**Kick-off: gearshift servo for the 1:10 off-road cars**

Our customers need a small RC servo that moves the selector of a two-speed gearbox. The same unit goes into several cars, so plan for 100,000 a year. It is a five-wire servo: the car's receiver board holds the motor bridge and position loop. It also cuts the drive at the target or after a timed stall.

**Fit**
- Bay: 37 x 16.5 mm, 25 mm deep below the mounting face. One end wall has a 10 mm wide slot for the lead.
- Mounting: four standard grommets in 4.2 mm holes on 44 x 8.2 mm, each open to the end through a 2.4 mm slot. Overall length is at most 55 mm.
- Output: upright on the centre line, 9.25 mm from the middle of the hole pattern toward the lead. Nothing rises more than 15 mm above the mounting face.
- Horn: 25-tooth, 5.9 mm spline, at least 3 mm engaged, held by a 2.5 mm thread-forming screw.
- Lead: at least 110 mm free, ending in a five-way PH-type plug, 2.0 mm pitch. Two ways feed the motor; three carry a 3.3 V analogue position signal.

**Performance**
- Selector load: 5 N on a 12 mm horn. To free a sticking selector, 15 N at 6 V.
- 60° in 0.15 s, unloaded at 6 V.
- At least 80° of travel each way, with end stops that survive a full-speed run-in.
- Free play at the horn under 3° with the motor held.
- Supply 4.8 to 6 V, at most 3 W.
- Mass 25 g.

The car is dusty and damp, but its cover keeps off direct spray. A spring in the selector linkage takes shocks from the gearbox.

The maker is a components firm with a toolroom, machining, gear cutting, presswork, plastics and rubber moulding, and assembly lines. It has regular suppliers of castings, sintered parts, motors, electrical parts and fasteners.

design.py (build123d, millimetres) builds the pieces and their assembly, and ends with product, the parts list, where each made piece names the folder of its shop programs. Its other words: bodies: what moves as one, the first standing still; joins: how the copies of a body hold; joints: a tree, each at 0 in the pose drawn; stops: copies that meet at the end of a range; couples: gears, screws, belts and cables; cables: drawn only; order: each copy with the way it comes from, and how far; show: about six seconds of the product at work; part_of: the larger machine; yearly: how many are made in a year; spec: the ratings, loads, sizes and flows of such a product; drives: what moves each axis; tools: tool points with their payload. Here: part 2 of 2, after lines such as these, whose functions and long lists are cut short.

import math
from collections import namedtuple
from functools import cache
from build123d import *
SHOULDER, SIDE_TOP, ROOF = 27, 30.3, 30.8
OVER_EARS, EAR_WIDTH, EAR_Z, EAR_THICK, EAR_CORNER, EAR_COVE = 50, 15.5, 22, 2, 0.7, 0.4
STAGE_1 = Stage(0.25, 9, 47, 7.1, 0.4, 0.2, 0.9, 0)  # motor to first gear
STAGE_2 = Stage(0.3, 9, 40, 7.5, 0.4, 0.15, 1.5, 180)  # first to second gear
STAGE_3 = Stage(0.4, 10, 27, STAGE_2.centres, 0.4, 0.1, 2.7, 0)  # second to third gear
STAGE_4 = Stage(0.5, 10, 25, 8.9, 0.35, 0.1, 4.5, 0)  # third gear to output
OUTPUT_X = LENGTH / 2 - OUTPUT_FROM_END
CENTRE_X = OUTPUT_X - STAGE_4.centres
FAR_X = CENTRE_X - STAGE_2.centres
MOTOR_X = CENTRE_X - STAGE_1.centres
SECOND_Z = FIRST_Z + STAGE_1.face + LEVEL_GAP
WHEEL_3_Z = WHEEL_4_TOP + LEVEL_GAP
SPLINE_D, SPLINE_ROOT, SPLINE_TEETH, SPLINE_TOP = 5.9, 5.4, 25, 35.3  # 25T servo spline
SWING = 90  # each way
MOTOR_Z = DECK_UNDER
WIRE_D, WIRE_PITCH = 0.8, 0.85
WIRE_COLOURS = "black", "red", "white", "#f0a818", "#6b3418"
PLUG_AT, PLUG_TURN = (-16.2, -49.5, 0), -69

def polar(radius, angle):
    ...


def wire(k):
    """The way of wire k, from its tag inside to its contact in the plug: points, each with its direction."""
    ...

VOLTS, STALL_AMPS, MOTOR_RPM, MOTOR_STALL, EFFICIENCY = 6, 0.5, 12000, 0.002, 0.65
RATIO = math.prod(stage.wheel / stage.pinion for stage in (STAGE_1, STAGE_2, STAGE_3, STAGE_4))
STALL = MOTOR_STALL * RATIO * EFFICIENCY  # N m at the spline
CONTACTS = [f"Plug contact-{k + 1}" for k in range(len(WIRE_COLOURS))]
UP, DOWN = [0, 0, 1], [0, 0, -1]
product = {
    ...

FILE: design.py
    "joints": [
        {"name": "output", "type": "hinge", "on": "case", "moves": "output", "at": [OUTPUT_X, 0, ROOF], "axis": UP, "range": [-SWING, SWING]},
        {"name": "third gear", "type": "hinge", "on": "case", "moves": "third gear", "at": [CENTRE_X, 0, WHEEL_3_Z], "axis": UP},
        {"name": "second gear", "type": "hinge", "on": "case", "moves": "second gear", "at": [FAR_X, 0, WHEEL_3_Z], "axis": UP},
        {"name": "first gear", "type": "hinge", "on": "case", "moves": "first gear", "at": [CENTRE_X, 0, SECOND_Z], "axis": UP},
        {"name": "rotor", "type": "hinge", "on": "case", "moves": "rotor", "at": [MOTOR_X, 0, MOTOR_Z], "axis": UP},
    ],
    "stops": [{"joint": "output", "at": end, "between": ["Output gear-1", "Top case-1"]} for end in (-SWING, SWING)],
    "couples": [
        {"follows": "third gear", "drive": "output", "ratio": -STAGE_4.wheel / STAGE_4.pinion, "between": ["Third gear-1", "Output gear-1"]},
        {"follows": "second gear", "drive": "third gear", "ratio": -STAGE_3.wheel / STAGE_3.pinion, "between": ["Second gear-1", "Third gear-1"]},
        {"follows": "first gear", "drive": "second gear", "ratio": -STAGE_2.wheel / STAGE_2.pinion, "between": ["First gear-1", "Second gear-1"]},
        {"follows": "rotor", "drive": "first gear", "ratio": -STAGE_1.wheel / STAGE_1.pinion, "between": ["Motor pinion-1", "First gear-1"]},
    ],
    "drives": [{"joint": "output", "by": ["Motor-1", "Motor shaft-1"], "rated": round(STALL / 3, 3), "peak": round(STALL, 3), "speed": round(6 * MOTOR_RPM / RATIO), "brake": False}],
    # The payload is no weight but the selector's 5 N, which acts sideways on the car's horn of 12 mm
    "tools": [{"on": "Output gear-1", "at": [OUTPUT_X, 0, SPLINE_TOP], "payload_kg": 0.5}],
    # The servo has no board: the car's receiver holds the bridge and the position loop, and cuts the drive after a timed stall.
    # Motor rail: 4.8 to 6 V, 0.5 A at stall, from that bridge by plug ways 1 and 2 (black, red) to the motor's two tags, with 100 nF across them.
    # Sensor rail: 3.3 V, 0.7 mA, from the receiver by ways 3 and 5 (white, brown) to the ends of the potentiometer's track.
    # Position: from the wiper by way 4 (yellow) to the receiver's analogue input. There is no brake, fan or stop button.
    "cables": [{"d": WIRE_D, "finish": f"{colour} plastic", "through": wire(k)} for k, colour in enumerate(WIRE_COLOURS)],
    "order": [
        {"put": ["Middle case-1"]},  # deck down, so that motor and potentiometer rest in their seats
        {"group": "motor", "steps": [
            {"put": ["Motor-1", "Motor shaft-1"]},
            {"put": ["Motor pinion-1"], "from": UP, "travel": 5},  # the shaft's far end is backed up
            {"put": ["Capacitor-1"], "from": [-1, 0, 0], "travel": 10},
        ]},
        {"put": ["@motor"], "from": DOWN, "travel": 20},
        {"put": ["Potentiometer-1", "Potentiometer shaft-1"], "from": DOWN, "travel": 25},
        {"put": ["Potentiometer screw-1"], "from": DOWN, "travel": 16},
        {"put": ["Centre pin-1", "Far pin-1"], "from": UP, "travel": 12},  # upright from here on, over an anvil that backs the potentiometer
        {"put": ["First gear-1"], "from": UP, "travel": 14},  # each gear is turned as it comes down, until its teeth drop into mesh
        {"put": ["Second gear-1"], "from": UP, "travel": 12},
        {"put": ["Output gear-1"], "from": UP, "travel": 12},  # pressed on as far as the collar
        {"put": ["Third gear-1"], "from": UP, "travel": 16},  # then the train is greased
        {"put": ["Top case-1"], "from": UP, "travel": 20},  # one grip across the seam turns both shells over, to rest on the ears
        {"group": "plug", "steps": [
            {"put": ["Plug housing-1"]},
            {"put": CONTACTS, "from": [*polar(1, PLUG_TURN + 90), 0], "travel": 9},
        ]},
        {"put": ["@plug"], "from": UP, "travel": 10},  # it comes with its crimped wires and the outlet on them, and they are soldered now
        {"put": ["Cable outlet-1"], "from": DOWN, "travel": 8},
        {"put": ["Bottom cover-1"], "from": DOWN, "travel": 10},  # the screws draw it down on the outlet
        {"put": [f"Case screw-{n}" for n in (1, 2, 3, 4)], "from": DOWN, "travel": 26},
    ],
    "show": [
        {"move": {"output": -30}, "seconds": 0.8},
        {"move": {"output": 30}, "seconds": 1},
        {"move": {"output": -85}, "seconds": 1.4},
        {"move": {"output": 85}, "seconds": 1.8},
        {"move": {"output": 0}, "seconds": 1},
    ],
    "spec": {
        "grams": 25,
        "volts": VOLTS,
        "watts": round(VOLTS * STALL_AMPS, 1),
        "size": [OVER_EARS, None, SPLINE_TOP],
        "loads": [  # at stall, through a horn of 12 mm
            {"joint": "output", "newton_metres": round(STALL, 3)},
            {"on": "Output gear-1", "newtons": round(STALL / 0.012), "way": [0, 1, 0], "at": [OUTPUT_X, 0, SPLINE_TOP - 1]},
        ],
    },
}
